**Background**

We run a medical courier service and build our own field equipment. Clinics near our depots need samples and medicines faster than a van can bring them, often where nobody trained is waiting. We want a winged, electric, vertical take-off delivery drone with three rotors. We will build 12 a year.

**Goals**

- Carry 1 kg in a carton of up to 110 x 50 x 90 mm, cushioned, upright and near level in flight.
- Hand the carton over after a landing, or release it from a hover at 1 m with nobody on the ground.
- Fly for 9 minutes (0.15 h), loaded out and empty back, with a fifth of the battery left.
- Reach 12 m/s in level flight.
- Weigh 5 kg without payload, so that one person can lift it from the van.
- Keep thrust at 1.3 times the loaded weight on a sagging battery.

**Constraints**

- It uses our 22.2 V, 10 Ah packs: 177 x 66 x 58 mm, 1.35 kg, XT90 plug. Peak draw is 2.8 kW.
- Ready to fly, it fits a van shelf 2.0 m wide, 1.4 m deep and 0.45 m high.
- It lands on rough grass at a sink rate of 0.8 m/s.
- A hand that comes from the side, level with a rotor, must not reach the blades.
- One action from outside, without tools, cuts all drives.
- It works outdoors in light rain.
- Bought and made parts should cost under €6,000 an aircraft, with any tooling spread over one year's build.

**Design reasoning**

**What the loaded weight asks of three rotors**

I size for the aircraft I can build, which I estimate at 6.2 kg empty and 7.2 kg loaded. A hover then takes 7.2 x 9.81 / 3 = 24 N a rotor. A 5010 outrunner with a 13 x 6 inch propeller gives 38 N, or 35 N on a pack that has sunk to 21 V. Three give 105 N against 71 N of weight, a ratio of 1.49.

Larger propellers would hover on less power. But a 17 inch one adds 51 mm to each ring's radius and moves both hub and wing tip outward. The span would grow from 1.81 to 2.01 m, too wide for the shelf.

**Speed with a level carton, and steering**

Pitching the whole aircraft forward needs no tilt drives, but it pitches the carton too. So the two side rings tilt, from 10° back to 100° ahead, and the fuselage can stay level. Height limits the useful tilt. The side rotors carry 47 N of the weight, so at 70 N together they can lean about 48°.

Two rotors turn one way and one the other, which leaves 0.45 N m of yaw torque in the hover. Tilting the side rings unequally could balance it, but in forward flight that also rolls the aircraft. Instead the centre ring, which leads, rolls 18° each way about a lengthwise boom. It acts about 0.48 m from the centre of gravity. As the boom itself slopes at 18°, it can give 24 x sin 18° x cos 18° x 0.48 = 3.4 N m.

The centre of thrust lies 705 / 3 = 235 mm ahead of the side rotors' axis. The battery goes into the forward keel to bring the weight there; I estimate 226 mm loaded. The outer wings lie well aft of that point and turn with their rings, so I count on no lift from them.

**One tilt drive, used three times**

A hollow shaft is clamped into the spar or the boom, and an aluminium housing turns on it on two 6802 bearings 102 mm apart. The rotor overhangs them, so full thrust loads the nearer bearing with 38 x 201.5 / 102 = 75 N.

The servo rides on the ring, and its spline engages a coupler on the fixed shaft. It is rated at 1.1 N m and stalls at 3.2 N m. Propeller and bell have about 0.00028 kg m² of inertia. If the aircraft rolls at 90°/s in the hover, the gyroscopic torque on the tilt axis is 0.00028 x 824 x 1.57 = 0.36 N m. The air's moment on ring and wing comes on top and must be measured.

The spar is 18 x 0.9 mm tube in 7075-T6. At full thrust its bending moment at the spar webs is 38 N x 0.391 m = 14.9 N m. With the rings level, that gives about 80 MPa at the lead windows, which are cut in the front face, near the neutral axis. At 90° of tilt the windows lie in the pressed face and see about 150 MPa, under a third of the alloy's yield of about 500 MPa. The 6061-T6 boom sees about 50 MPa, both where the recess lining holds it and at its lead window. These are nominal stresses; the notch effect at the windows' ends and fatigue must be worked out for both tubes.

Slip rings would have to pass 42 A. A swing of 110° doesn't need them, so the leads run through the shaft's 13 mm bore and take the tilt as a twist.

**Shells that need no moulds**

Carbon laminate would be lighter, but each shell needs a mould, and twelve aircraft cannot pay for a set under the cost aim. The skins are sintered PA12, 0.8 mm thick and painted, and the fixed ones are bonded. Closed ring and wing sections need windows to let the powder out. Their halves locate on one round socket and one slot, because sintered halves shrink unequally.

In the fuselage, most loads run through laser-cut 3 mm plywood frames and sawn aluminium tube, which need no tooling either. The hubs are milled, and the shafts, housings and couplers turned. Wear strips and edgings are ABS bands, cut flat and formed hot.

**Getting the carton in and out**

A winch would lower the carton gently, but it adds weight and a line that can snag. I let a box fall out of the belly. It is lowered in through the spine hatch and hangs by four lugs on the teeth of a fork. A servo's eccentric slides the fork 8 x (1 + cos 60°) = 12 mm. Tooth and lug part after 9 mm, which leaves 3 mm. Shut, the eccentric stands on dead centre, so a jolt cannot drive it back.

Foam leaves 124 x 58 x 100 mm inside. Under the carton it is 15 to 40 mm thick, because the box's bottom follows the belly.

**Standing on grass**

A sprung PA12 bow carries the front feet, 300 mm apart, and two rubber pads stand under the rear belly. I estimate 15 mm of give under 100 N a foot. With about 6.1 kg on the bow and the rotors still carrying the weight, 0.8 m/s gives 0.8 x √(6.1 / 13,300) = 17 mm and 114 N a foot. On the ground, and in the last 0.5 m of a landing, the flight controller keeps the side rings within 20° of level, since a rim meets the floor at about 35° of tilt.

**Power, stop and rain**

Current runs from the pack through a 125 A fuse and an arming plug on the right flank to the power board. Pulling that plug cuts all drives. Each speed controller sits under its motor in the rotor wash. Vent slots open in the roofs of their pockets, and the fuselage's plywood, still bare in the model, must be varnished, all but its glue faces.

The right and centre link heads carry whip aerials 42 mm tall, since a tall mast would not pass under the shelf. A thin rod runs from the left head through a sliding eye on the hood; it drives and stops nothing.

**Building and reaching things again**

Frames, floor and deck go together on the longerons. Spar, boom, boards and wiring follow, then the shells. Each ring is finished on the bench with its motor and drive, plugged into spar or boom, and held by one pinch screw. Its leads part at plugs under the spine hatch or behind the right door. A servo comes out with its nacelle once the pod's cap and eight screws are off. The housings are bonded in, so worn bearings cost more work.

**Check against the brief**

The model that follows has none of the changes asked for below yet; the grilles, propellers and taller feet must be in it before its release.

- *1 kg, carton size:* the size is met, with 124 x 58 x 100 mm inside. Whether the lugs on the box's 0.8 mm wall carry 1 kg through a hard landing must be worked out.
- *Near-level flight and 12 m/s:* to be tested; I estimate 15 m/s at about 20° of ring tilt.
- *Handover and release at 1 m:* after a landing the box lifts out through the spine hatch, which only magnets hold. In the hover the latch clears by 3 mm, or 2.2 mm with the box's play; the fall is to be tested.
- *9 minutes:* missed by the sum, and to be tested. A fifth held back leaves 178 Wh. I estimate 60 A in the loaded hover, or 1,330 W, and 0.8 of that empty, so 178 / 1,200 W gives 8.9 minutes, with no margin. It needs 15 inch propellers on slower motors: 8.9 x 15 / 13 = 10.3 minutes. That leaves 14% of power for larger rings and grilles, and 0.6 kg more on a mean 6.7 kg alone takes 1.5 x 0.6 / 6.7 = 13%. If they cost more than the 14%, the shells must get lighter too. The span grows to 1.91 m.
- *5 kg empty:* missed, at an estimated 6.2 kg. Doing without moulds costs part of this; whether moulded shells would save the whole 1.2 kg must be worked out before you choose. Question to the buyer: may it weigh that, plus grilles and larger rings, or will you pay for moulds?
- *Thrust 1.3:* to be measured with grilles and 15 inch propellers. Without them the sum gives 1.49; 0.6 kg more brings that to 105 / 76.5 = 1.37, before what the grilles block. Both last 10 seconds at most. Then the limit of 90 A leaves 1,890 W at 21 V, which gives 71 x (1,890 / 1,330)^(2/3) = 90 N, or 90 / 76.5 = 1.18. The 15 inch propellers bring that to 1.3 at best, less what the grilles block, so a longer climb falls short of 1.3. Either the aircraft gets lighter, or you tell me that 10 seconds are enough.
- *Pack and 2.8 kW:* the pack fits, as the tray leaves 2 mm at its sides and ends. The power is just missed: the motors alone take 3 x 42 A x 22.2 V = 2.8 kW, and the tilt servos at stall add 3 x 4 A x 7.4 V = 89 W, so the flight controller must cap the whole draw. The motors' share is 126 A, just over the fuse's rating and well over the XT90 plugs' 90 A, so the flight controller brings the current back to 90 A within 10 seconds; the loaded hover takes 60 A. The slower motors must keep to 42 A each as well.
- *Shelf:* met, at 1.81 x 1.27 x 0.39 m with the rings level. With 15 inch propellers it is 1.91 x 1.32 m, and taller feet may bring it up to 0.43 m high, so that it still slides in.
- *0.8 m/s landing:* missed on rough grass, as the rear belly stands only about 6 mm above the ground; on even ground it is to be tested. Taller feet front and rear, all sprung, must lift it clear and keep it level; the shelf leaves 0.45 - 0.39 = 0.06 m, of which they may take 0.04 m. How the rear feet are sprung and fixed, and how far a taller bow gives, must be worked out.
- *Blades out of reach:* missed. The side rings guard their blades only while they are level, with lips about 6 mm above the blade tips; a tilted ring turns its open face ahead. The centre ring's lower lip ends about 5 mm below the tips. Every ring needs a grille over both faces, closed down to its lip, that keeps a hand out and comes off for work on propeller and servo; how it passes the fin, the link arm and the nacelle must be worked out, and what it costs in thrust and weight must be measured.
- *One-action stop:* met.
- *Light rain:* to be tested; the hatches have no gaskets, and get them if water comes in.
- *€6,000:* not costed; the parts list must be priced before release. Sintered skins, flat-cut frames, sawn tube and a shared tilt drive serve it.

The speed controllers may pass 100 °C in a loaded hover, so I measure them on the first bench run. If they do, the pods need larger cooling slots or the controllers a heat sink.

design.py (build123d, millimetres) builds the pieces and their assembly, and ends with product, the parts list, where each made piece names the folder of its shop programs. Part 1 of 4:

FILE: design.py
"""Medical delivery tri-rotor: two tilting ring wings, a rolling centre ring, and a payload box that drops from the belly."""
import math
from functools import cache

from build123d import *


WALL = 0.8  # all skins
BOND = 0.2  # glue line, and the play under a cover
SOCKET = 0.3  # play of a tube or peg that is bonded in nylon or plywood
LEAD_IN = 0.4  # chamfer of pegs and bores
LEDGE = 2 * WALL + BOND  # depth of a ledge's back under the skin
SEAM = 0.3  # the gap round a cover
LAP = 7  # width of a ledge
FAR = 400  # past any skin

# Axes
SIDE_Y, AXIS_Z, ANHEDRAL, INCIDENCE = 445, 130, 2, 1.5
CENTRE_X, CENTRE_Z, BOOM_DROP, CENTRE_ROLL = -705, 280, 18, 12
TILT_BACK, TILT_AHEAD, ROLL_RANGE = 10, 100, 18

# Fuselage: x, belly z, top z, belly corner y, lower chine y and z, shoulder y and z, top corner y and z
HULL = [(-728, 184, 330, 16, 24, 194, 100, 316, 70, 328),
        (-700, 164, 332, 24, 35, 192, 104, 316, 70, 329),
        (-590, 130, 336, 35, 48, 178, 114, 316, 74, 331),
        (-480, 102, 339, 45, 62, 164, 118, 314, 76, 333),
        (-400, 80, 336, 53, 87, 134, 119, 305, 72, 329),
        (-300, 56, 329, 60, 108, 108, 119, 290, 66, 324),
        (-190, 35, 320, 62, 114, 93, 119, 271, 62, 314),
        (-80, 17, 303, 62, 115, 80, 119, 247, 60, 297),
        (30, 7, 283, 62, 114, 70, 119, 213, 58, 277),
        (120, 6, 263, 60, 109, 58, 117, 166, 54, 258),
        (190, 6, 241, 58, 98, 42, 106, 152, 46, 236),
        (250, 7, 215, 53, 80, 28, 85, 150, 35, 211),
        (300, 9, 190, 44, 57, 19, 60, 152, 25, 188),
        (338, 11, 171, 29, 34, 19, 35, 153, 21, 170),
        (350, 15, 163, 21, 24, 21, 24, 153, 18, 162)]
HULL_STATIONS = [-728, -712, -690, -660, -620, -575, -530, -485, -440, -395, -350, -305, -260, -210, -160, -110, -60, -10, 35, 80, 120, 158, 192, 224, 254, 281, 304, 322,
                 336, 345, 350]
HULL_BLENDS = (0.35, 0.3, 0.14, 0.3, 0.35)  # the share of each flat that runs out into a corner
RAKE, RAKE_FROM, RAKE_Z = 0.13, 190, 160  # the blunt end leans in toward the belly
JAW_SEAM, MID_SEAM = -482, -139.5  # the seam on the middle frame
COVER_SEAM = [(188, -10), (176, 15), (132, 70, 30), (129, 153, 30), (60, 213, 60), (30, 250), (-10, 288), (-10, FAR)]  # x, z, radius
DOOR = [(-345, 227), (-112, 218, 40), (-37, 155), (-345, 166)]
SPINE = [(-296, 44, 14), (-212, 54), (-135, 62), (-10, 57), (68, 50), (133, 37), (200, 30), (285, 20), (330, 15), (FAR, 15)]  # x, half width
SPINE_FOOT = 255
MOUTH = [(-514, 311), (-397, 273), (-378, 288), (-354, 280), (-290, 161)]  # under the hood and down the slanted edge
MOUTH_FLOOR = [(-290, 166, 90), (-350, 178, 116), (-410, 180, 134), (-482, 172, 146), (-705, 198, 176), (-760, 204, 182)]  # x, z in the middle, z at MOUTH_SIDE
MOUTH_SIDE = 125
PROW_X, PROW_HALF, PROW_NOSE = -505, 105, 9
RING_ROOM = [(222, 246), (222, 318), (212, 330), (186, 342), (186, 360)]  # radius, z: room for the centre ring's roll; it trims the hood's lobes
VENT = [(-46, -4, 5), (-38, -17, 5), (33, -19, 4), (43, -10, 3), (6, 19, 5)]  # along x, and down the skin
VENT_AT, VENT_DEPTH = (-186, 288), 6
FAIRING = [(321.5, -528, -305, 94), (335.5, -529, -355, 72), (341.5, -528, -420, 52), (345, -524, -454, 34)]  # z, from x, to x, half width
FAIRING_EDGE = [(-535, 0), (-535, 30), (-518, 55), (-492, 72), (-463, 81), (-434, 88), (-408, 79), (-387, 63), (-366, 44), (-351, 19), (-351, 0)]  # where it ends, a wall thick
FAIRING_EAVE = 338  # underside of its overhang
SPINE_SEAM, SCOOP = -186, (-78, -43, 13, 5)  # x; from x, to x, half width, height
BEAD = 0.8  # width of a seam that stands out
HOOD_CATCH, JAW_CATCH = (-361, 296), (-674, 191)  # x, z
LAP_SCREW = (-478, 120)  # x, z
SPINE_MAGNETS = [(-264, 43), (-30, 53)]  # x, y
MAGNET_D, MAGNET_H, MAGNET_DEPTH = 6, 3, 5.5  # a pair meets so far under the skin
DOOR_SCREWS = [(-300, 220.5), (-100, 203)]  # x, z
COVER_SCREWS = [(13, 272.5), (144, 64)]
LID_SCREWS = (-519.5, -464)
INSERT_D, INSERT_L, INSERT_TOP, COVER_HOLE, COVER_SEAT = 3, 4, -0.95, 2.4, 0.3  # M2 heat-set insert, under the skin

# Stub wings: y, leading x and z, trailing x and z, thickness
STUB = [(92, -312, 149, 117, 121, 48), (290, -112, 139, 98, 130, 38)]
STUB_SECTION = [(0, 0), (0, 0.24), (0.05, 0.3), (0.35, 0.42), (0.7, 0.5), (0.93, 0.5), (1, 0.32), (1, 0)]  # shares of chord and thickness
STUB_SEAM, STUB_BUMPS = 199, [(-225, 149), (-206, 167)]  # y; x, y
STUB_RIBS = [(-110, 138), (40, 129)]  # x, z

# Rings, about the rotor's axis: x toward the fuselage, y toward the leading edge, z = 0 on the edging
RING_R, BORE_R = 215, 172
RING_BORE = [(190, -23), (177, -15), (172, 0), (172, 14), (172, 29), (175, 40), (191, 45), (204, 38)]
RING_TOP = [(209, 29), (212, 20), (213.6, 11), (215, 3), (222, 3)]
RING_BOTTOM = [(199, -23), (206, -19), (210, -14), (213, -8.5), (215, -3), (222, -3)]
CENTRE_CROWN, CENTRE_STRIP_FROM = 0.72, 12.4  # the centre ring's lip is lower
WING_TOP, WING_BOTTOM = (28, 16, 12.5, 6, 4.6), (-23, -18, -11, -8, -5.6, -4.6)
WING = [(-60, 182), (-213, 182, 30), (-453, 45, 5), (-459, -54, 5), (-160, -113), (0, -113)]
WING_BLEND, WING_SEAM = 45, 50
FACET = [(-291, WING_SEAM, 12.2), (-264, WING_SEAM - 12, 14.7), (-264, WING_SEAM + 12, 13.2), (-268, WING_SEAM, 18)]  # a low pyramid on the seam, its peak last
GUARD = [(-436, 60), (-338, 76, 12), (-226, 176), (-226, 230), (-436, 230)]
EDGING_H, EDGING_T, EDGING_GAP = 11, 1.5, 0.1
WING_OPENING, CENTRE_OPENING = 3.3, 0.1  # degrees: for the shaft, and a butt seam
STRIP_R, STRIP_FROM, STRIP_H, STRIP_T, STRIP_ARC = BORE_R - 0.18, 19, 11, 1, 358.6  # the fin stands in its gap
SHIELD_R, SHIELD_ARC, SHIELD_H, SHIELDS = STRIP_R - STRIP_T - 0.1, 38, 19, [(95, 12.4), (-36, 7.4)]  # two bands that stand in the centre ring's bore: bearing, z
RING_SPIGOT = (200, 8, 9, 6)  # radius, z, diameter, length
SPIGOT_FLOAT = 1.2  # the front spigot's socket is a slot, so much longer each way, since sintered halves shrink unlike
WING_PEGS, WING_PEG_D, PEG_FLOAT = (-260, -350), 8, 0.6  # x; the outer peg's hole is a slot too
RING_WINDOW, DRAIN_D, DRAIN_R, DRAIN_BEARINGS = (184, 15, -12, 34), 10, 195, (25, 55)  # ways out for powder and water: radius, width, from z, to z
SEAM_WINDOWS = [(-215, 4, 28, 16), (-305, 2, 50, 11), (-395, 0.5, 36, 7)]  # x, z, length, height
WEB_WINDOWS = [(-232, 3, 36, 18), (-300, 2, 44, 13), (-370, 1.5, 44, 10)]
WING_DRAINS = [(-260, 25), (-400, 22), (-260, -45), (-400, -30), (-215, 130)]
SWING_R = 221  # the side rings tilt within it
FIN_ROOT = [(186.5, 54), (198, 42), (198, 28), (186.5, 16), (179, -72, 18)]  # the trailing edge; it widens at the neck
FIN_SLOT = [(33, 25, 2), (110, 28), (169, 31, 2), (169, 45, 2), (110, 46.5), (47, 48, 2)]  # the blades pass through
FIN = [(142, 145, 30), (185, 134, 26), *FIN_ROOT, (104, -70, 30), (38, -22, 10), *FIN_SLOT]
PLY = 3
STRUT_D, STRUT_WALL, STRUT_FROM, STRUT_TO, STRUT_SEAT = 6, 0.6, 10.5, 186, 6.1
STRUTS = [(82, 3), (180, 0), (-102, 0)]  # bearing and rise, degrees
VANE = [(37, 9), (56, 18), (120, 20), (170, 14)]  # radius, chord
VANE_T, VANE_LEAN = 8, (20, 62)

# Rotor: 5010 outrunner, four M3 on a 25 circle, M6 stud; propeller 13 x 6 inch
HUB_D, HUB_H, HUB_BORE, HUB_CHAMFER, LEAD_HOLE, LEAD_X = 42, 12, 12, 0.4, 9, 12
POD_ROOF, SLEEVE_D, SLEEVE_BORE, SLEEVE_SEAT, SLEEVE_FLANGE = 3, 5.5, 3.2, 1.5, (7.6, 1)  # the motor's screws pull on metal sleeves that are let into the hub
MOTOR_D, MOTOR_H, MOTOR_BASE, MOTOR_FOOT, MOTOR_PCD, STATOR_D, STUD_D = 56, 24, 42, 4, 25, 50, 6
PROP_R, PROP_PITCH, PROP_HUB_D, PROP_HUB_H = 165, 152, 27, 14
PROP_SEAT, STUD_TOP = HUB_H / 2 + MOTOR_H, MOTOR_H + PROP_HUB_H + 12
BLADE = [(9, 17, 9, 20), (26, 24, 5, 26), (50, 33, 3.4, None), (80, 31, 2.6, None), (115, 25, 2, None), (148, 17, 1.4, None), (PROP_R, 8, 1, None)]  # radius, chord, thickness, root angle
PROP_TURNS = (83, 78, 128)
POD_D, POD_BOTTOM, POD_WALL, POD_SCREW_Y = 36, -44, 1.4, 14.2
ESC, DUCT_D, DUCT_Y, DUCT_Z = (7, 17, 28), 7, 12.6, -22
CAN_D, CAN_H, CAN_Z, CANS = 10, 12, 6.2, [(8.4, -5.2), (8.4, 5.2), (-8.4, 0)]  # the speed controller's capacitors, between its socket and its leads

# Tilt drive, along its axis from the hub's centre
SERVO_L, SERVO_W, SERVO_UP, SERVO_DOWN, SERVO_AX, SERVO_EARS, SERVO_EAR_T = 40.4, 20, 10, 26.7, 10.1, 54.5, 2.5
SERVO_HOLES = [(x, y) for x in (-34.85, 14.65) for y in (-5, 5)]  # standard servo: 49.5 x 10
SPLINE_D, SPLINE_ROOT, SPLINE_TEETH, SPLINE_FROM, SPLINE_TO = 5.9, 5.4, 25, 11.6, 15.4  # 25T servo spline
EAR_X, CASE_FROM, CASE_TO, CASE_W, CASE_TOP, CASE_BOTTOM, CASE_WALL = 58, 29, 61, 37, 21, -41, 1.4
CASE_SCREWS = [(y, z) for y in (-14.6, 14.6) for z in (17, -37)]
TOWER_TOP = 25
CENTRE_SHIFT = 9  # the slanted drive stands further from its hub
COUPLER_X, COUPLER_L, COUPLER_D, COUPLER_FLOOR, COUPLER_ROOM, COUPLER_GRIP = 70, 27, 21, 4, 13, 7.5
WINDOW_TO, WINDOW_FLAT = COUPLER_L - COUPLER_GRIP - 1, 1.5  # the coupler's lower half is cut away, so that the leads turn with the ring
MID_TILT = (TILT_AHEAD - TILT_BACK) / 2  # the window faces the leads here
BEARING_D, BEARING_OD, BEARING_W, BEARING_SPLIT = 15, 24, 5, 18  # 6802
JOURNAL_D, SEAT_D = BEARING_D + 0.01, BEARING_OD - 0.02  # k5 and N7
HOUSING_X, HOUSING_L, HOUSING_D, HOUSING_BORE, CAP_GRIP = COUPLER_X + COUPLER_L, 107, 26, 22, 12
WAIST_D, WAIST_FROM, WAIST_TO = 24, 14, 69
HOLLOW_D, HOLLOW_FROM, HOLLOW_TO = 24, 72, 99  # where the housing is bonded into its ring, it is lightened from inside
HOUSING_END = HOUSING_X + HOUSING_L
SHAFT_X, SHAFT_L, SHAFT_D, SHAFT_BORE, SHAFT_RELIEF = HOUSING_X - COUPLER_GRIP, 184, 16, 13, 14.8
SET_SCREW_X, DOG_D, DOG_TURNS = HOUSING_X - 4, 2, (-MID_TILT, 0, MID_TILT)  # one shaft fits all three rings
CLAMP_X, COLLAR_D, COLLAR_BORE, COLLAR_W, COLLAR_LUG = 232, 22, 18.1, 10, 13.5  # a collar draws the slit tube onto the shaft
PINCH_R, PINCH_D, PINCH_HOLE, NOTCH_R, NOTCH_D, SLIT, SLIT_L = 9.3, 4, 4.3, 7.2, 5, 2, 22  # its screw lies in a notch of both, outside the shaft's bore
PINCH_FROM, PINCH_TO, LUG_SLOPE = 7, 13, 20  # the thread lies in whole metal, beyond the collar's bore
STOP_R, STOP_ARC, STOP_SPARE, STOP_FROM, STOP_TO = 17, 32, 1, 217.4, 219.5  # two dogs on each side ring meet two on its stub, 1 degree past the range
SPAR_D, SPAR_WALL, SPAR_HALF, SPAR_WINDOW_Y = 18, 0.9, 222, 32
TUBE_WINDOW = (28, 11)  # the leads leave the spar by its front, where bending asks least
BUSH_WALL = 0.8  # nylon, wherever a cable passes through metal
BOOM_FROM, BOOM_WINDOW = 232, 350
KNUCKLE_FROM, KNUCKLE_WEB, KNUCKLE_TO, KNUCKLE_W, KNUCKLE_WALL = 182, 256, 282, 34, 1.4
PYLON, PYLON_W = [(138, -38), (173, -6), (196, -10), (196, -27), (174, -33), (166, -48)], 14  # from the centre housing up to its ring: x, z

# Link head: parted from the servo's block so that the blades pass between them
HEAD_X, HEAD_FROM, HEAD_TO, HEAD_W, HEAD_WALL = 56, 49, 69, 29, 1.2
ARM_T, ARM_FOOT, ARM_TIP, ARM_ROOT = 3, (181, 193, 16), (56, 63), (44, 54.5)  # from x, to x, z; lower and upper edges
ARM = [(HEAD_X + 5, ARM_TIP[0]), (HEAD_X + 5, ARM_TIP[1]), (HEAD_X + 22, ARM_TIP[1]), (ARM_FOOT[1], ARM_ROOT[1], 6), (ARM_FOOT[1], ARM_FOOT[2]), (ARM_FOOT[0], ARM_FOOT[2]),
       (ARM_FOOT[0], ARM_ROOT[0], 3), (HEAD_X + 22, ARM_TIP[0])]
COAX_D, COAX_HOLE, COAX_Y = 1.1, 2.4, 2.4  # an aerial's lead goes up through the ring and along the arm's side
TIE, TIE_GRIP, ARM_TIES, HOUSING_TIES = (2.5, 0.4), 3, (100, 162), (122, 158)  # lacing tape
SWIVEL_BALL, SWIVEL_RISE, SWIVEL_STEM, SWIVEL_GRIP, SWIVEL_SLOT, SWIVEL_PIN = 11, 11, 4, 15, 1.6, 2  # the rod's hammered flat, 1 thick, scatters by 0.4
SWIVEL_NECK, SWIVEL_FLANGE, CLIP_GROOVE = 5, (8, 1.5), (3.2, 0.65)  # DIN 6799 groove
STAY_D, STAY_FLAT, STAY_EYE, STAY_TAIL, STAY_THREAD = 2.5, 12, 3, 22, 4.5
GUIDE_AT, GUIDE_STUD, EYE_BALL, EYE_W = (-480, -88, 344), 27, 6.4, 5  # the one rod is on the left

# Inside the fuselage
JAW_FRAME, BAY_FRAME, MIDDLE_FRAME, SPAR_FRAME, END_FRAME = -492, -283, MID_SEAM - PLY / 2, 16, 105
FLOOR_Z, FLOOR_HALF, DECK_Z, DECK_Y, DECK_W, JAW_FRAME_TOP = 160, 58, 238, 69, 46, 158  # the deck is a shelf beside the bay
LONGERON_D, LONGERON_WALL, LONGERON_Y, LONGERON_Z = 8, 0.6, 70, 151
RIM, POST_W, TAB, SPAR_WEB_Y = 8, 13, 20, 54
BAY_RIM, BAY_POST_W = 11, 16  # the bay frame bears the boom, the battery and the gear
END_RIM = 20  # the end frame lands on the rear pads
FAIRLEAD_D, FAIRLEAD_Y, FAIRLEAD_Z = 14, 84, 168  # all leads pass the bay outside its walls
BOOM_TO = (BAY_FRAME + PLY - SOCKET - CENTRE_X) / math.cos(math.radians(BOOM_DROP))  # cut flush with the bay's front

# The box is lowered through the spine's hatch onto four teeth of a fork
BAY_HALF, BAY_PLAY, BOX_HALF = 42.5, 0.8, 36
BOX_FROM, BOX_TO, BOX_FLOOR, BOX_TOP, BOX_BELLY = BAY_FRAME + PLY + BAY_PLAY, MIDDLE_FRAME - BAY_PLAY, 68, 177, (52, 26.6)  # its bottom follows the belly
BAY_WALL_Y, BAY_WALL_FOOT, BAY_TAB_Z = BAY_HALF + PLY / 2, 72, 110
LUGS, LUG_L, LUG_REACH, LIP = (-245, -176), 8, 41, 3.2
RUNNER_W = 12  # each lug slides down an upright of the bay's wall
FOAM, LINER_H, LINERS, CUSHIONS = 6, 10, 10, 6  # they leave 0.7 litres, on 15 to 40 of foam
TOP_PAD_Z = BOX_FLOOR + LINERS * LINER_H
LID_Z, LID_T, CATCH_L, CATCH_W, CATCH_LIFT, BARB = TOP_PAD_Z + FOAM + 0.1, 1.2, 18, 16, 7, 1.6
LATCH_X, LATCH_Y, LATCH_TURN, ECCENTRIC_D, ECCENTRIC_T, THROW = -306, -30, 120, 28, 4, 8  # shut, the eccentric stands on its dead centre
FORK_T, FORK_W, TOOTH_L, GUIDE_L, GUIDE_PEG = 1.5, 7, 10, 16, 4
FORK_Z = FLOOR_Z - SERVO_EAR_T + SPLINE_FROM + (ECCENTRIC_T - FORK_T) / 2  # underside

BATTERY, BATTERY_PLAY, TRAY_T, TRAY_FENCE, STRAP_X, STRAP_W = (177, 66, 58), 2, 1.2, 18, 55, 20
BATTERY_AT = Pos(-387, 0, 81) * Rot(0, 14, 0)  # in the keel, which brings the weight under the centre of thrust
BATTERY_HATCH, BATTERY_MAGNETS = [(-476, 41, 6), (-380, 66, 40), (-298, 68, 8)], [(-452, 41), (-306, 48)]  # x, half width, radius; x, y
INLET_AT = (18, -52, 57)  # beside the pack, and facing the hatch
INLET_WALL, INLET_RIB = 2, 10  # the sleeve's two webs run on over the tray as ribs, so high above the pack
BOARD, BOARD_T, BOARD_X, BOARD_HOLES, SPACER_H = (100, 80), 1.6, -72, (90, 70), 6
PILOT_X, PILOT_HOLES = -215, 30.5  # flight controller: M3 on a 30.5 square
GEAR_X, GEAR_W, GEAR_Y, GEAR_Z, GEAR_DEPTH, GEAR_FLANGE, GEAR_WEB = BAY_FRAME - 6, 12, 150, 51, (15, 6), 2.5, 1.5  # a bow: it gives 15 under 100 N a foot
GEAR_HEEL, GEAR_SOLID = 4, (38, 68)  # its legs taper to a heel; from y, to y: it is solid round each screw and through the knee
BEARER_Y, BEARER_TOP, PAD_X, PAD_Y, FOOT_D, FOOT_H = 45, 92, 110, 36, 10, 3
ARMING_AT, RANGER_AT = (62, 84), (62, 0)
RECEIVER, RECEIVER_X, REGULATOR, REGULATOR_AT = (22, 40, 9), -260, (44, 24, 12), (62, 30)
GPS, GPS_X, FUSE, FUSE_AT = (20, 20, 8), -490, (50, 16, 14), (-72, -50)
BULLET, SIGNAL_PLUG, COAX_PLUG, SERVO_PLUG = (5.5, 3.3, 24), (7, 4.6, 20), (3.6, 1.2, 14), (8, 3.8, 18)  # each passes through a spar's window
BEND = 3.3  # a lead's bend radius, in diameters
XT90, XT60 = (21, 10.2, 16), (15.6, 8, 9)
MOTOR_SOCKETS, XT60_PITCH = [(32, -21), (32, 21), (2, 21)], 7.2  # on the board, as are the next
PLUS_PAD, MINUS_PAD, AUX_PADS, AUX_PITCH, SENSE_PLUG = (-38, -12), (-38, 12), (45, 0), 4.8, (-12, -31)

# Tapping screws in PA12: clearance, pilot
SCREW_22, SCREW_29 = (2.5, 1.8), (3.2, 2.3)

# Long pieces lie on the diagonal of the printer's room
DIAGONAL = Rot(-40, 0, 0)
WING_DIAGONAL = Rot(0, -40, 0)


def outline(points, grow=0):
    """A flat face through points (u, v) or (u, v, corner radius), grown all round."""
    face = Face(Wire.make_polygon([p[:2] for p in points]))
    for p in points:
        if len(p) > 2:
            face = face.fillet_2d(p[2], [face.vertices().sort_by_distance(p[:2])[0]])
    return grown(face, grow)


def grown(face, by):
    face = Face(face.outer_wire().offset_2d(by, kind=Kind.INTERSECTION)) if by else face
    return face if face.normal_at().Z > 0 else -face


def across(face, start=-FAR, end=FAR):
    """A side view (x, z), drawn out along y."""
    return Solid.extrude(Plane.XZ.offset(-start) * face, (0, end - start, 0))


def upright(face, start=-FAR, end=FAR):
    """A plan, drawn out along z."""
    return Solid.extrude(Pos(0, 0, start) * face, (0, 0, end - start))


def block(x0, x1, y0, y1, z0, z1):
    return Solid.make_box(x1 - x0, y1 - y0, z1 - z0, Plane((x0, y0, z0)))


def rod(d, start, end, on=Plane.XY):
    """A cylinder along a plane's normal."""
    return Solid.make_cylinder(d / 2, end - start, on.offset(start))


def slot(length, width, start, end, on=Plane.XY):
    """A round-ended bar along a plane's normal, long in its x."""
    with BuildPart() as bar:
        with BuildSketch(on.offset(start)):
            SlotOverall(length, width)
        extrude(amount=end - start)
    return bar.part


def peg(d, start, end, on=Plane.XY):
    """A rod whose far end leads in."""
    lead = math.copysign(LEAD_IN, end - start)
    return on.location * turned([(0, start), (d / 2, start), (d / 2, end - lead), (d / 2 - LEAD_IN, end), (0, end)])


def bore(d, mouth, end, on=Plane.XY):
    """A hole from a face at mouth, which leads in."""
    lead = math.copysign(LEAD_IN, end - mouth)
    return on.location * turned([(0, mouth - lead), (d / 2 + 2 * LEAD_IN, mouth - lead), (d / 2, mouth + lead), (d / 2, end), (0, end)])


def slotted_bore(d, give, mouth, end, on=Plane.XY):
    """A hole like bore's, longer by give to each side along the plane's x."""
    lead = math.copysign(LEAD_IN, end - mouth)
    with BuildPart() as hole:
        for z, width in ((mouth - lead, d + 4 * LEAD_IN), (mouth + lead, d), (end, d)):
            with BuildSketch(on.offset(z)):
                SlotCenterToCenter(2 * give, width)
        loft(ruled=True)
    return hole.part


def turned(points):
    """A solid of revolution about z, from (radius, height) points."""
    return Solid.revolve(Face(Wire.make_polygon([(r, 0, h) for r, h in points])), 360, Axis.Z)


def curve(points):
    """The smooth curve that a row of control points shapes."""
    spans = len(points) - 3
    return Edge.make_bspline(points, [0] * 3 + list(range(spans + 1)) + [spans] * 3, 3)


def moved_in(points, depth, normal):
    """Control points of a section, moved to the left by depth (one for all, or one each)."""
    out = []
    for k, p in enumerate(points):
        a, b = ((points[i + 1] - points[i]).normalized() for i in (max(k - 1, 0), min(k, len(points) - 2)))
        along = (a + b).normalized()
        out.append(p + normal.cross(along) * ((depth[k] if isinstance(depth, list) else depth) / max(a.dot(along), 0.88)))
    return out


def between(rows, x):
    """The row at x, on curves through the given rows that never overshoot them."""
    k = max(0, min(len(rows) - 2, sum(r[0] <= x for r in rows) - 1))
    step = rows[k + 1][0] - rows[k][0]
    t = (x - rows[k][0]) / step

    def slope(i, j):
        p, q = ((rows[n + 1][j] - rows[n][j]) / (rows[n + 1][0] - rows[n][0]) for n in (max(i - 1, 0), min(i, len(rows) - 2)))
        return step * 2 * p * q / (p + q) if p * q > 0 else 0

    return [(1 - t) ** 2 * ((1 + 2 * t) * rows[k][j] + t * slope(k, j)) + t * t * ((3 - 2 * t) * rows[k + 1][j] + (t - 1) * slope(k + 1, j)) for j in range(1, len(rows[0]))]


def in_place(shape, place=Location(), about=None):
    """A piece of its own from a shape: mirrored, or laid as the printer takes it."""
    with BuildPart() as piece:
        add((shape.mirror(about) if about else shape).moved(place), clean=False)
    return piece.part


# ---------------------------------------------------------------- fuselage

def hull_points(x):
    belly, top, belly_y, chine_y, chine_z, shoulder_y, shoulder_z, top_y, top_z = between(HULL, x)
    corners = [Vector(x, *p) for p in ((0, belly), (belly_y, belly), (chine_y, chine_z), (shoulder_y, shoulder_z), (top_y, top_z), (0, top))]
    points = [Vector(x, -4, belly)]
    for a, b, share in zip(corners, corners[1:], HULL_BLENDS):
        points += [a + (b - a) * share, b + (a - b) * share, b]
    return [*points[:-2], Vector(x, points[-2].Y, top), Vector(x, -4, top)]


def raked(p):
    return p + Vector(RAKE * max(0, (p.X - RAKE_FROM) / (HULL[-1][0] - RAKE_FROM)) ** 2 * (p.Z - RAKE_Z), 0, 0)


def hull_section(x, depth):
    """The right half of the section at x, from belly to top, depth under the skin."""
    points, way = hull_points(x), Vector(1, 0, 0)
    inward = [(q - p).normalized() for p, q in zip(points, moved_in(points, 1, way))]
    slopes = [(raked(a) - raked(b)).dot(n) / (raked(a) - raked(b)).X for a, b, n in zip(hull_points(x + 1), hull_points(x - 1), inward)]
    return curve([raked(p) for p in moved_in(points, [depth * math.hypot(1, s) for s in slopes], way)])


@cache
def hull(depth=0):
    """The right half of the fuselage as a solid, depth under the skin."""
    edges = [hull_section(x, depth) for x in (HULL_STATIONS[0] + depth, *HULL_STATIONS[1:-1], HULL_STATIONS[-1] - 1.35 * depth)]
    return Solid.make_loft([Wire([e, Edge.make_line(e @ 1, e @ 0)]) for e in edges])


@cache
def on_skin(start, way):
    """The plane that touches the right skin where a line from outside meets it; its z points out."""
    point, normal = min(hull().find_intersection_points(Axis(start, way)), key=lambda hit: (hit[0] - Vector(start)).length)
    normal = normal if normal.dot(Vector(way)) < 0 else -normal
    return Plane(point, x_dir=Vector(1, 0, 0) - normal * normal.X, z_dir=normal)


def on_side(x, z):
    return on_skin((x, FAR, z), (0, -1, 0))


def on_top(x, y):
    return on_skin((x, y, FAR), (0, 0, -1))


def on_belly(x, y):
    return on_skin((x, y, -FAR), (0, 0, 1))


def mirrored(plane):
    flip = lambda v: Vector(v.X, -v.Y, v.Z)
    return Plane(flip(plane.origin), x_dir=flip(plane.x_dir), z_dir=flip(plane.z_dir))


def right_side(x0, x1, z0=-FAR, z1=FAR, start=0.05):
    return block(x0, x1, start, FAR, z0, z1)


def whole(half):
    """Both sides of a piece that crosses the centreline."""
    return half.fuse(half.mirror(Plane.XZ))


@cache
def mouth(grow=0):
    """The open recess between hood and jaw, before the prow stands in it."""
    sides = [outline([(MOUTH_FLOOR[-1][0], FAR), (MOUTH[0][0] - 20, FAR), (MOUTH[0][0] - 20, MOUTH[0][1] + 7.5), *MOUTH[1:-1],
                      (MOUTH[-1][0], max(MOUTH[-1][1], MOUTH_FLOOR[0][k] + 4)), *[(row[0], row[k]) for row in MOUTH_FLOOR]], grow).outer_wire() for k in (2, 1, 2)]
    return Solid.make_loft([Plane.XZ.offset(y) * wire for y, wire in zip((-MOUTH_SIDE, 0, MOUTH_SIDE), sides)])


def ring_room(grow=0):
    rim = outline([(-10, RING_ROOM[0][1]), *RING_ROOM, (-10, RING_ROOM[-1][1])], grow) & outline([(0, 0), (FAR, 0), (FAR, FAR), (0, FAR)])
    return Solid.revolve(Plane.XZ * rim.face(), 360, Axis.Z).moved(Pos(CENTRE_X, 0, 0) * Rot(0, 0, 180))


def prow(depth=0):
    """The wedge that carries the boom, from under the recess's floor up into the hood."""
    (x0, z0), (x1, z1) = MOUTH[-2:]
    plans = []
    for z in range(105, 326, 55):
        x = x1 + (x0 - x1) * (z - z1) / (z0 - z1) + 2
        plans.append(Pos(0, 0, z) * outline([(PROW_X, 0, PROW_NOSE), (x, -PROW_HALF), (-200, -PROW_HALF), (-200, PROW_HALF), (x, PROW_HALF)], -depth).outer_wire())
    return Solid.make_loft(plans)


def spine(grow=0, foot=SPINE_FOOT):
    return upright(outline([*SPINE, *[(p[0], -p[1], *p[2:]) for p in SPINE[::-1]]], grow), foot, FAR)


def door(grow=0):
    return across(outline(DOOR, grow), 80, FAR)


def battery_hatch(grow=0):
    return upright(outline([*BATTERY_HATCH, *[(x, -y, r) for x, y, r in BATTERY_HATCH[::-1]]], grow), 0, 130)


def cover_side(grow=0):
    return across(outline([*COVER_SEAM, (FAR, FAR), (FAR, COVER_SEAM[0][1])], grow))


def skin(region, covers=()):
    """The skin within region. Each of covers gives its opening at any growth, and gets a ledge to lie on."""
    solid = (hull() & region) - hull(LEDGE if covers else WALL)
    if covers:
        solid -= hull(WALL).cut(*[cover(4) for cover in covers])
    for cover in covers:
        solid = solid - (cover(SEAM) - hull(WALL + BOND)) - cover(-LAP)
    return solid


def screw_boss(on):
    return rod(7, -9, -1.5, on)


def screw_pilot(on):
    return rod(INSERT_D, -10, 1, on)


def screw_seats(part, places):
    """Flat seats and holes for a cover's screws; each seat bears on its insert."""
    return part.fuse(*[rod(5.4, INSERT_TOP, COVER_SEAT, on) for on in places]).cut(*[rod(COVER_HOLE, -3, 1, on) for on in places])


def spine_magnets():
    """The planes in which the pairs meet; z points the way the hatch comes off."""
    return [Plane(on_top(*p).origin - Vector(0, 0, MAGNET_DEPTH)) for p in SPINE_MAGNETS]


def battery_magnets():
    way = -Plane(BATTERY_AT).z_dir
    return [Plane(on_belly(*p).origin - way * MAGNET_DEPTH, z_dir=way) for p in BATTERY_MAGNETS]


def magnet_cups(shell, seats):
    """Each cup holds a magnet, and locates the hatch's boss above it."""
    cups = [rod(MAGNET_D + 4.4, -MAGNET_H - 1, 12, seat) & hull(WALL + 2 * BOND) for seat in seats]
    return shell.fuse(*cups).cut(*[hole for seat in seats for hole in (rod(MAGNET_D + BOND, -MAGNET_H, 1, seat), rod(MAGNET_D + 2.6, 0, 12, seat))])


def magnet_bosses(hatch, seats):
    bosses = [rod(MAGNET_D + 2, BOND, 12, seat) & hull(WALL / 2) for seat in seats]
    return hatch.fuse(*bosses).cut(*[rod(MAGNET_D + BOND, 0, MAGNET_H, seat) for seat in seats])


def catch(on, length, width, turn=0):
    """A low oval fitting on the skin."""
    with BuildPart() as fitting:
        with BuildSketch(on.offset(-WALL / 2)):
            SlotOverall(length, width, rotation=turn)
        extrude(amount=1.4, taper=15)
        with BuildSketch(on.offset(WALL / 2)):
            SlotOverall(length - 3, width - 3, rotation=turn)
        extrude(amount=1, mode=Mode.SUBTRACT)
    return fitting.part


def guide_plane():
    """The long rod's eye: z along the rod toward the ring, x up its stud."""
    along = (SWIVEL_CENTRE - Vector(GUIDE_AT)).normalized()
    up = Plane(LEFT).z_dir
    return Plane(GUIDE_AT, x_dir=up - along * up.dot(along), z_dir=along)


@cache
def make_hood_right():
    seat = on_side(*DOOR_SCREWS[0])
    with BuildPart() as hood:
        add(skin(right_side(MOUTH[0][0] - 14, MID_SEAM - 0.05, 205), (spine, door)))
        add(mouth(), mode=Mode.SUBTRACT)
        add(ring_room(), mode=Mode.SUBTRACT)
        add(across(outline([(-380, 100), (-335, 100), (-335, 245), (-380, 245)])), mode=Mode.SUBTRACT)
        add([screw_boss(seat), catch(on_side(*HOOD_CATCH), 14, 6, 60)])
        add(screw_pilot(seat), mode=Mode.SUBTRACT)
        add(Solid.extrude(on_side(*VENT_AT).offset(-20) * outline(VENT, 0.1), on_side(*VENT_AT).z_dir * 30), mode=Mode.SUBTRACT)
        add(block(GPS_X - GPS[0] / 2 - 2, GPS_X + GPS[0] / 2 + 2, -1, GPS[1] / 2 + 2, 300, FAR), mode=Mode.SUBTRACT)
    return in_place(magnet_cups(hood.part, spine_magnets()[:1]))


def make_hood_left():
    stud = Plane(GUIDE_AT, z_dir=guide_plane().x_dir)
    with BuildPart() as hood:
        add(make_hood_right().mirror(Plane.XZ))
        add(rod(8, 1 - GUIDE_STUD, -12, stud))
        add(rod(3.1, -GUIDE_STUD, 0, stud), mode=Mode.SUBTRACT)
    return hood.part


def bearer_plan(grow=0):
    return Pos(GEAR_X, BEARER_Y) * outline([(-GEAR_W / 2, -7, 4), (GEAR_W / 2, -7), (GEAR_W / 2, 7), (-GEAR_W / 2, 7, 4)], grow)


def bay(grow=0):
    return outline([(BOX_FROM, -BOX_HALF, 4), (BOX_TO, -BOX_HALF, 4), (BOX_TO, BOX_HALF, 4), (BOX_FROM, BOX_HALF, 4)], grow)


def make_keel():
    with BuildPart() as keel:
        add(skin(right_side(JAW_SEAM + 0.1, MID_SEAM - 0.05, z1=190, start=0), (battery_hatch,)))
        add([mouth(), door(SEAM), upright(bearer_plan(BOND), 0, 100)], mode=Mode.SUBTRACT)
        add(hull(WALL + 0.05) & right_side(JAW_SEAM - 1, JAW_SEAM + LAP + 1, start=-1), mode=Mode.SUBTRACT)  # the jaw's lap lies here
        add(battery_hatch(SEAM) & block(-FAR - 100, 0, -1, BATTERY[1] / 2 + BATTERY_PLAY, 0, FAR), mode=Mode.SUBTRACT)  # the pack passes
        add([block(BOX_FROM - BAY_PLAY, 0, -1, BOX_HALF + BAY_PLAY, 0, 100), *[block(x - LUG_L, x + LUG_L, 0, BAY_HALF, 0, 100) for x in LUGS]], mode=Mode.SUBTRACT)
    return in_place(whole(screw_seats(magnet_cups(keel.part, battery_magnets()), [on_side(*LAP_SCREW)])))


def make_battery_hatch():
    with BuildPart() as hatch:
        add(skin(right_side(-FAR - 100, 0, start=0) & battery_hatch()))
        add(rod(20, 0, FAR, Plane((BATTERY_HATCH[-1][0] + 2, 0, 0))), mode=Mode.SUBTRACT)  # for a finger, and a drain
    return in_place(whole(magnet_bosses(hatch.part, battery_magnets())))


@cache
def mid_shell():
    seats = [on_side(*DOOR_SCREWS[1]), *[on_side(*p) for p in COVER_SCREWS]]
    spar = Plane((0, 0, AXIS_Z), z_dir=(0, 1, 0))
    with BuildPart() as shell:
        add(skin(right_side(MID_SEAM + 0.05, 215), (spine, door, cover_side)))
        add([*map(screw_boss, seats), rod(SPAR_D + 5, 106, FAR, spar) & hull(WALL / 2), rod(FOOT_D + 2, FOOT_H, 6.6, Plane((PAD_X, PAD_Y, 0)))])
        add([rod(SPAR_D + SOCKET, 0, FAR, spar), rod(16, -1, 30, Plane((*RANGER_AT, 0))), *map(screw_pilot, seats)], mode=Mode.SUBTRACT)
        add(spine(5.3) & cover_side(SEAM), mode=Mode.SUBTRACT)
    return in_place(magnet_cups(shell.part, spine_magnets()[1:]))


def make_mid_shell_left():
    return in_place(mid_shell(), about=Plane.XZ)


def make_mid_shell_right():
    with BuildPart() as shell:
        add(mid_shell())
        add(on_side(*ARMING_AT).location * Pos(0, 0, -10) * module(XT90[0] + 4, XT90[1] + 4, 9.5))  # holds the arming socket
        with BuildSketch(on_side(*ARMING_AT)):
            Rectangle(XT90[0] + SOCKET, XT90[1] + SOCKET)
        extrude(amount=11, both=True, mode=Mode.SUBTRACT)
    return shell.part


@cache
def make_end_cover_right():
    with BuildPart() as cover:
        add(skin(cover_side()))
        add(spine(foot=-1), mode=Mode.SUBTRACT)
    return in_place(screw_seats(cover.part, [on_side(*p) for p in COVER_SCREWS]))


def make_end_cover_left():
    return in_place(make_end_cover_right(), about=Plane.XZ)


def make_end_band():
    """The black band lies under the edges of the two cover halves and joins them."""
    with BuildPart() as band:
        add(hull(WALL + BOND) & cover_side())
        add(block(-FAR, COVER_SEAM[0][0] + LAP + 1, -10, FAR, -10, 200) + block(-FAR, FAR, -10, 0, -10, FAR), mode=Mode.SUBTRACT)
        add(spine(5, -1), mode=Mode.INTERSECT)
        add(hull(LEDGE), mode=Mode.SUBTRACT)
    return in_place(whole(band.part))


def make_spine_hatch():
    """Lifts off by its scoop, which is blind; the box goes in and out here."""
    start, end, half, height = SCOOP
    region = (right_side(-FAR, 30, start=0) & spine()) - cover_side(2 * SEAM)
    seams = block(-FAR, start - 1, -1, BEAD / 2, 0, FAR) + block(end + 1, FAR, -1, BEAD / 2, 0, FAR) + block(SPINE_SEAM - BEAD / 2, SPINE_SEAM + BEAD / 2, -1, FAR, 0, FAR)

    def scoop(depth):
        mouth_at, tail_at = (Plane.YZ.offset(x).shift_origin(on_top(x, 1).origin - Vector(0, 1, 1.6)) for x in (start - depth, end - 6 * depth))
        return Solid.make_loft([Wire.make_ellipse(a - depth, b - depth, on) for on, a, b in ((mouth_at, half, height + 1.6), (tail_at, 0.6 * half, 1.4))], ruled=True)

    with BuildPart() as hatch:
        add(skin(region))
        add((hull(-BOND) & region & seams) - hull(WALL / 2))
        add(((scoop(0) - scoop(WALL)) & right_side(-FAR, 0, start=0)) - hull(WALL / 2))
    return in_place(whole(magnet_bosses(hatch.part, spine_magnets())))


@cache
def make_door_right():
    with BuildPart() as panel:
        add(skin(door()))
        add(mouth(), mode=Mode.SUBTRACT)
    return in_place(screw_seats(panel.part, [on_side(*p) for p in DOOR_SCREWS]))


def make_door_left():
    return in_place(make_door_right(), about=Plane.XZ)


@cache
def make_vent_right():
    on = on_side(*VENT_AT)
    with BuildPart() as vent:
        extrude(on.offset(-VENT_DEPTH - 5) * outline(VENT), 20, dir=on.z_dir)
        add(hull(-0.5), mode=Mode.INTERSECT)
        extrude(on.offset(-VENT_DEPTH - 4) * outline(VENT, -1.6), 20, dir=on.z_dir, mode=Mode.SUBTRACT)
        with BuildSketch(Plane(on.location * Pos(0, -15, -VENT_DEPTH - 2) * Rot(90, 0, 0))):
            with GridLocations(21, 0, 3, 1):
                SlotOverall(18, 3)  # in the pocket's roof, out of the rain
        extrude(amount=6, mode=Mode.SUBTRACT)
    return vent.part


def make_vent_left():
    return in_place(make_vent_right(), about=Plane.XZ)


def fairing_plan(z, start, end, half, depth=0):
    """A shield: blunt toward the ring, pointed toward the spine."""
    start, end, half = start + depth, end - 2 * depth, half - depth
    x = lambda share: start + (end - start) * share
    side = [(x(0), 0), (x(0), 0.6 * half), (x(0.1), half), (x(0.5), 1.08 * half), (x(0.85), 0.62 * half), (x(1), 0.2 * half), (x(1), 0)]
    return Wire([curve([(u, way * v, z) for u, v in side]) for way in (1, -1)])


def lid_seats():
    return [Plane((x, 0, FAIRING[-1][0] - INSERT_TOP)) for x in LID_SCREWS]


def make_top_fairing():
    with BuildPart() as fairing:
        add(Solid.make_loft([fairing_plan(*row) for row in FAIRING]))
        add(Solid.make_loft([fairing_plan(row[0] - 1, *row[1:], depth=1.2) for row in FAIRING]), mode=Mode.SUBTRACT)
        add(upright(Face(Wire([curve(FAIRING_EDGE), Edge.make_line(FAIRING_EDGE[-1], FAIRING_EDGE[0])]))), mode=Mode.INTERSECT)
        add([hull(-BOND) - block(-FAR - 400, -505, -10, FAR, 0, FAR), block(-FAR - 200, -500, -1, FAR, 0, FAIRING_EAVE)], mode=Mode.SUBTRACT)
        add(upright(Face(fairing_plan(0, *FAIRING[-1][1:], depth=8)), FAIRING[-1][0] - 3, FAR), mode=Mode.SUBTRACT)
    return in_place(whole(fairing.part).fuse(*[rod(6.4, INSERT_TOP - 5, INSERT_TOP, on) for on in lid_seats()]).cut(*map(screw_pilot, lid_seats())))


def make_aerial_lid():
    z, start, end, half = FAIRING[-1]
    with BuildPart() as lid:
        add(Solid.make_loft([fairing_plan(z + rise, start, end, half, depth) for rise, depth in ((0.1, 1), (1.2, 1.6), (2.4, 8))], ruled=True))
        extrude(Face(fairing_plan(z - 1, start, end, half, 8.3)), 1.5, dir=(0, 0, 1))
        add([part for on in lid_seats() for part in (rod(4.6, COVER_SEAT, 5, on), rod(7, -4, INSERT_TOP, on))], mode=Mode.SUBTRACT)
    return in_place(screw_seats(lid.part, lid_seats()))


def make_jaw():
    with BuildPart() as jaw:
        add(skin(right_side(HULL[0][0] - 5, JAW_SEAM + LAP + 2, z1=230, start=0), (lambda grow: right_side(JAW_SEAM - grow, 0, start=-10),)))
        add([mouth(), right_side(JAW_SEAM - 4.5, 0, 164, FAR, -10) & hull(WALL + 0.1), right_side(JAW_SEAM - SEAM - 0.1, 0, 164, FAR, -10)], mode=Mode.SUBTRACT)
        add([screw_boss(on_side(*LAP_SCREW)), catch(on_side(*JAW_CATCH), 9, 4.5)])
        add(screw_pilot(on_side(*LAP_SCREW)), mode=Mode.SUBTRACT)
    return in_place(whole(jaw.part))


def make_jaw_deck():
    with BuildPart() as deck:
        add(hull(WALL + BOND) & right_side(HULL[0][0] - 5, JAW_SEAM - 0.1, z1=230, start=0))
        add(mouth(0.9), mode=Mode.INTERSECT)
        add([mouth(), prow(-BOND)], mode=Mode.SUBTRACT)
    return in_place(whole(deck.part))


def make_recess_lining():
    """The black prow in the recess. Its hollow knuckle hides the boom's collar, and a web behind that holds the boom."""
    axis = Plane(BOOM * Plane.YZ.location)

    def knuckle(depth):
        with BuildPart() as box:
            with BuildSketch(axis.offset(KNUCKLE_FROM - depth)):
                with Locations((0, -3)):
                    RectangleRounded(KNUCKLE_W - 2 * depth, KNUCKLE_W + 6 - 2 * depth, 9 - depth)
            extrude(amount=KNUCKLE_WEB - KNUCKLE_FROM + (depth or 1))
        return box.part

    with BuildPart() as half:
        add((mouth(1.1) - prow(0.9)).fuse(ring_room(0.9)))
        add(hull(WALL + BOND) & right_side(-FAR - 140, -200, start=0), mode=Mode.INTERSECT)
        add([mouth() - prow(), ring_room()], mode=Mode.SUBTRACT)
        add(block(-FAR - 200, JAW_SEAM + 0.1, -1, FAR, 0, 240) - prow(), mode=Mode.SUBTRACT)
        add(on_side(-322, DOOR[0][1] - 3).location * block(-14, 14, -9, 9, -LEDGE - 0.5, 1), mode=Mode.SUBTRACT)  # the door's ledge
    with BuildPart() as lining:
        add(whole(half.part))
        add([knuckle(0), (axis.location * block(-50, 50, -30, 30, KNUCKLE_WEB, KNUCKLE_WEB + 2)) & prow(0.4), rod(SPAR_D + 4, KNUCKLE_WEB, KNUCKLE_TO, axis)])
        add([across(outline([(-530, 178), (-530, 189, 4), (-488, 200), (-488, 173.2)]), -6, 6), rod(1.8, 185, 206, Plane((-524, 0, 0)))])  # the toe on the deck, and its tie
        add([knuckle(KNUCKLE_WALL), bore(SPAR_D + SOCKET, KNUCKLE_TO, KNUCKLE_WEB - 1, axis), rod(8, 0, FAR, Plane(PINCH_SCREWS[2]))], mode=Mode.SUBTRACT)
    return lining.part


def stub_body(depth=0):
    sections = []
    for y, x0, z0, x1, z1, thick in STUB:
        x0, x1 = x0 + 1.45 * depth, x1 - depth
        sections.append(Wire([curve([(x0 + (x1 - x0) * u, y, z0 + (z1 - z0) * u + way * (v * thick - depth * bool(v))) for u, v in STUB_SECTION]) for way in (1, -1)]))
    return Solid.make_loft(sections, ruled=True)


def swing(grow=0):
    return Solid.make_sphere(SWING_R + grow, Plane((0, SIDE_Y, AXIS_Z)))


def stop_dogs(inside, start, end, middle, arc):
    """Two sectors opposite one another about x; the first lies that far round from z."""
    dog = Solid.revolve(Plane.XZ * patch(start, end, inside, STOP_R), arc, Axis.X)
    return [dog.rotate(Axis.X, middle - arc / 2 + turn) for turn in (0, 180)]

@cache
def stub():
    """Bonded to the fuselage; its tip rests on the spar's end, with the collar just behind."""
    spar, screw = Plane((0, 0, AXIS_Z), z_dir=(0, 1, 0)), Plane(PINCH_SCREWS[1])
    arc = 180 - TILT_BACK - TILT_AHEAD - STOP_ARC - 2 * STOP_SPARE
    dogs = stop_dogs(12.2, STOP_FROM, SWING_R + 3, INCIDENCE + TILT_BACK + STOP_SPARE + (STOP_ARC + arc) / 2, arc)
    ribs = [block(x, x + WALL, 124, FAR, 0, FAR) - slot(80, 24, -1, 2, Plane((x, 176, z), x_dir=(0, 1, 0), z_dir=(1, 0, 0))) for x, z in STUB_RIBS]
    inside = [rod(2 * STOP_R + 1, SIDE_Y - SWING_R - 5, FAR, spar), *ribs]
    tops = [max((hit[0] for hit in stub_body().find_intersection_points(Axis((x, y, 0), (0, 0, 1)))), key=lambda p: p.Z) for x, y in STUB_BUMPS]
    with BuildPart() as wing:
        add([stub_body(), stub_body(-BOND) & block(-FAR, FAR, STUB_SEAM - BEAD / 2, STUB_SEAM + BEAD / 2, 0, FAR)])
        add([Solid.make_sphere(5, Plane(top - Vector(0, 0, 3.4), z_dir=(1, 0, 0))) for top in tops])
        add(stub_body(WALL).cut(swing(WALL), *inside), mode=Mode.SUBTRACT)
        add([hull(-BOND), swing()], mode=Mode.SUBTRACT)
        add([(LEFT_SHAFT * dog).mirror(Plane.XZ) for dog in dogs])
        add([rod(SPAR_D + SOCKET, 0, FAR, spar), rod(8, 0, 40, screw)], mode=Mode.SUBTRACT)
        with BuildSketch(Plane.YZ.offset(90)):
            with Locations((172, AXIS_Z - 9)):
                SlotOverall(34, 4)
        extrude(amount=40, mode=Mode.SUBTRACT)
    return wing.part


def make_stub_right():
    return in_place(stub(), WING_DIAGONAL)


def make_stub_left():
    return in_place(stub(), WING_DIAGONAL, Plane.XZ)


# ---------------------------------------------------------------- rings and wings

@cache
def planform(grow=0):
    """The left ring with its wing, from above."""
    with BuildSketch() as plan:
        Circle(RING_R + grow)
        add(outline(WING, grow))
        fillet([v for v in plan.vertices() if abs(Vector(v).length - RING_R - grow) < 0.01 and v.X < -50 and abs(v.Y) > 50], WING_BLEND - grow)
    return plan.sketch.face()


def ring_section(angle, reach, depth, crown=1):
    """The upright section at that angle; beyond the ring's own radius it runs out into the wing."""
    extra = reach - RING_TOP[-1][0]
    t = min(extra / 60, 1)
    blend = t * t * (3 - 2 * t)
    stretch = (0, 3 * blend, 15 * blend, 0.45 * extra, 0.88 * extra, extra)
    top, bottom = ([(r + s, z + (w - z) * blend) for (r, z), w, s in zip(rows, wing, stretch[-len(rows):])]
                   for rows, wing in ((RING_TOP, WING_TOP), (RING_BOTTOM, WING_BOTTOM)))
    points = moved_in([Vector(r, 0, min(z, z * crown)) for r, z in (*bottom[::-1], *RING_BORE, *top)], depth, Vector(0, 1, 0))
    edge = curve([p.rotate(Axis.Z, angle) for p in points])
    return Wire([edge, Edge.make_line(edge @ 1, edge @ 0)])


@cache
def ring_body(depth=0, crown=1):
    """The plain ring, a little more than half of it, about +x."""
    with BuildPart() as ring:
        add(Solid.revolve(Face(ring_section(-95, RING_TOP[-1][0], depth, crown)), 190, Axis.Z))
        add(rod(2 * (RING_R - depth), -50, 50), mode=Mode.INTERSECT)
    return ring.part


@cache
def wing_body(depth=0):
    """The outer half of the left ring, running out into its wing."""
    reach = outline([*[p[:2] for p in WING[:2]], (-512, 11), (-516, -43), *WING[4:]], 6)
    sections = []
    for angle in (78, 84, 90, 96, 103, 110, 117, 123, 129, 134, 139, 144, 150, 156, 162, 167, 171, 174.5, 178, 181.5, 185, 188, 191, 195, 200, 205, 210, 215, 221, 228,
                  235, 242, 249, 257, 264, 270, 276, 282):
        ray = Edge.make_line((0, 0), Vector(2 * FAR, 0).rotate(Axis.Z, angle))
        ends = [Vector(v).length for face in (reach, planform(RING_TOP[-1][0] - RING_R)) for part in [face & ray] if part for v in part.vertices()]
        sections.append(ring_section(angle, max(ends), depth))
    return Solid.make_loft(sections) & upright(planform(-depth))


def strut_plane(bearing, rise):
    """z runs out along a strut from the hub's centre; x is level."""
    return Plane((0, 0, 0), x_dir=Vector(0, 1, 0).rotate(Axis.Z, bearing), z_dir=Vector(1, 0, 0).rotate(Axis.Y, -rise).rotate(Axis.Z, bearing))


def ring_piece(body, region, room, struts, bosses=(), holes=(), humps=()):
    """A closed section of a ring: room is the box that is hollow, and each strut has its socket."""
    ways = [strut_plane(*s) for s in struts]
    solid_parts = [*[rod(STRUT_D + 3.5, 160, STRUT_TO + 2, on) for on in ways], *bosses]
    hollow = body(WALL) & room
    with BuildPart() as piece:
        add([body(0) & region, *[hump & region for hump in humps]])
        add(hollow.cut(*solid_parts) if solid_parts else hollow, mode=Mode.SUBTRACT)
        add([*[rod(STRUT_D + SOCKET, 160, STRUT_TO + 0.5, on) for on in ways], *holes], mode=Mode.SUBTRACT)
    return piece.part


def clean_outs(middle, ways=(1, -1), crown=1):
    """A window in each end wall of a half ring, and holes in its underside on both sides of that bearing."""
    r, width, low, high = RING_WINDOW
    ends = [Plane((0, way * r, (low + high * crown) / 2), x_dir=(0, 0, 1), z_dir=(1, 0, 0)) for way in ways]
    spots = [Vector(DRAIN_R, 0).rotate(Axis.Z, middle + way * bearing * (-1 if middle else 1)) for way in ways for bearing in DRAIN_BEARINGS]
    return [*[slot(high * crown - low, width, -3, 3, on) for on in ends], *[rod(DRAIN_D, -40, -8, Plane(p)) for p in spots]]


def wall_windows(rows, y):
    return [slot(length, height, -2, 2, Plane((x, y, z), x_dir=(1, 0, 0), z_dir=(0, 1, 0))) for x, z, length, height in rows]


def wing_drains(front):
    return [rod(DRAIN_D, -40, 0, Plane((x, y, 0))) for x, y in WING_DRAINS if (y > WING_SEAM) == front]


def facet():
    return Solid.make_loft([Wire.make_polygon(FACET[:-1]), Vertex(*FACET[-1])], ruled=True)


def coax_way(crown=1):
    """The line of the hole that takes an aerial's lead through its ring: from the bore on the sides, and from the pylon in the centre."""
    foot = Vector(BORE_R - 2, COAX_Y, STRIP_FROM - 10) if crown == 1 else Vector(ARM_FOOT[0] + 1, COAX_Y, -26)
    return Plane(foot, z_dir=Vector(sum(ARM_FOOT[:2]) / 2 - 1, COAX_Y, ARM_ROOT[0]) - foot)


def spigot_places():
    return [Plane((0, way * RING_SPIGOT[0], RING_SPIGOT[1]), x_dir=(0, 1, 0), z_dir=(1, 0, 0)) for way in (1, -1)]


def spigot_holes(sides=(0, 1)):
    """A slot that only clocks the half, and the round socket that places it."""
    (front, rear), d = spigot_places(), RING_SPIGOT[2] + SOCKET
    holes = slotted_bore(d, SPIGOT_FLOAT, 0, -4, front), bore(d, 0, -4, rear)
    return [holes[k] for k in sides]


def fin_plane():
    """x toward the trailing edge, y up, and the fin's middle on z = 0."""
    return Plane((0, 0, 0), x_dir=(0, -1, 0), z_dir=(-1, 0, 0))


def fin_slot():
    return Solid.extrude(fin_plane().offset(-(PLY + SOCKET) / 2) * outline([(160, 54), *[p[:2] for p in FIN_ROOT], (160, -72)], SOCKET), (-PLY - SOCKET, 0, 0))


def inner_half(way, holes=(), crown=1):
    arm, socket = (block(ARM_FOOT[0] - by, ARM_FOOT[1] + by, -ARM_T / 2 - by, ARM_T / 2 + by, ARM_FOOT[2] - by + SEAM / 2, 50) for by in (SEAM / 2, 1.8))
    solid_parts, holes = [socket, rod(COAX_HOLE + 3, 0, 80, way)], [arm, rod(COAX_HOLE, 0, 80, way), *clean_outs(0, crown=crown), *holes]
    with BuildPart() as half:
        add(ring_piece(lambda depth: ring_body(depth, crown), block(0.05, FAR, -FAR, FAR, -50, 50), block(2.8, FAR, -FAR, FAR, -50, 50), STRUTS[:1], solid_parts, holes))
        add([peg(RING_SPIGOT[2], 1, -RING_SPIGOT[3], on) for on in spigot_places()])
        add([rod(RING_SPIGOT[2] - 3, -RING_SPIGOT[3] - 1, 4, on) for on in spigot_places()], mode=Mode.SUBTRACT)
    return half.part


@cache
def side_inner_half():
    axis = Plane(Rot(0, ANHEDRAL, 0) * Plane.YZ.location)
    with BuildPart() as half:
        add(inner_half(mirrored(coax_way()), [fin_slot()]))
        add(rod(HOUSING_D + 4, BORE_R + 4, HOUSING_END + 3, axis))
        add(rod(SHAFT_D + 7, HOUSING_END, RING_R + 2, axis))
        add([Rot(0, ANHEDRAL, 0) * dog for dog in stop_dogs(SHAFT_D / 2 + 2, HOUSING_END + 1, STOP_TO, 0, STOP_ARC)])
        add([rod(HOUSING_D + SOCKET, 160, HOUSING_END, axis), rod(SHAFT_D + 3, 160, FAR, axis)], mode=Mode.SUBTRACT)
    return half.part


def guard_plan(grow=0):
    return upright(outline(GUARD, grow))


def wing_pegs():
    return [Plane((x, WING_SEAM, 1), x_dir=(1, 0, 0), z_dir=(0, 1, 0)) for x in WING_PEGS]


@cache
def wing_rear():
    spar = block(-440, -190, -0.5, 0.5, -50, 50)
    with BuildPart() as wing:
        add(ring_piece(wing_body, block(-2 * FAR, -0.05, -FAR, WING_SEAM - 0.15, -50, 50), block(-2 * FAR, -2.8, -FAR, WING_SEAM - 1.2, -50, 50), STRUTS[1:], [spar],
                       [fin_slot(), *spigot_holes([1]), *clean_outs(180, [-1]), *wall_windows(SEAM_WINDOWS, WING_SEAM), *wall_windows(WEB_WINDOWS, 0), *wing_drains(False)],
                       [facet()]))
        add([peg(WING_PEG_D, -1, 5, on) for on in wing_pegs()])
        add([rod(WING_PEG_D - 3, -3, 6, on) for on in wing_pegs()], mode=Mode.SUBTRACT)
    return wing.part


@cache
def wing_front():
    region = block(-2 * FAR, -0.05, WING_SEAM + 0.15, FAR, -50, 50) - guard_plan(0.1)
    room = block(-2 * FAR, -2.8, WING_SEAM + 1.2, FAR, -50, 50) - guard_plan(1.1)
    (near, far), d = wing_pegs(), WING_PEG_D + SOCKET
    holes = [*spigot_holes([0]), rod(d, -1, 6, near), slot(d + 2 * PEG_FLOAT, d, -1, 6, far), *clean_outs(180, [1]), *wall_windows(SEAM_WINDOWS, WING_SEAM), *wing_drains(True)]
    return ring_piece(wing_body, region, room, [], holes=holes, humps=[facet()])


@cache
def wing_guard():
    """The black leading corner of a wing."""
    return ring_piece(wing_body, guard_plan(), guard_plan(-WALL), [], holes=[rod(5, -20, 0, Plane((-325, 100, 0)))])


def make_side_ring_left():
    return in_place(side_inner_half(), DIAGONAL)


def make_side_ring_right():
    return in_place(side_inner_half(), DIAGONAL, Plane.XZ)


def make_wing_rear_left():
    return in_place(wing_rear(), WING_DIAGONAL)


def make_wing_rear_right():
    return in_place(wing_rear(), WING_DIAGONAL, Plane.XZ)


def make_wing_front_left():
    return in_place(wing_front(), WING_DIAGONAL)


def make_wing_front_right():
    return in_place(wing_front(), WING_DIAGONAL, Plane.XZ)


def make_wing_guard_left():
    return in_place(wing_guard())


def make_wing_guard_right():
    return in_place(wing_guard(), about=Plane.XZ)


def make_centre_ring_inner():
    return in_place(inner_half(coax_way(CENTRE_CROWN), crown=CENTRE_CROWN), DIAGONAL)


def make_centre_ring_outer():
    body = lambda depth: ring_body(depth, CENTRE_CROWN).rotate(Axis.Z, 180)
    holes = [*spigot_holes(), *clean_outs(180, crown=CENTRE_CROWN)]
    return in_place(ring_piece(body, block(-FAR, -0.05, -FAR, FAR, -50, 50), block(-FAR, -2.8, -FAR, FAR, -50, 50), STRUTS[1:], holes=holes), DIAGONAL)


def edging(plan, opening):
    """The strip that guards a rim, open by that angle each side of +x."""
    with BuildPart() as strip:
        extrude(grown(plan, EDGING_GAP + EDGING_T), EDGING_H / 2, both=True)
        extrude(grown(plan, EDGING_GAP), EDGING_H, both=True, mode=Mode.SUBTRACT)
        add(upright(outline([(0, 0), *[(FAR, way * FAR * math.tan(math.radians(opening))) for way in (1, -1)]])), mode=Mode.SUBTRACT)
    return strip.part


def make_wing_edging():
    return edging(planform(), WING_OPENING)


def make_centre_edging():
    return edging(Face(Wire.make_circle(RING_R)), CENTRE_OPENING)
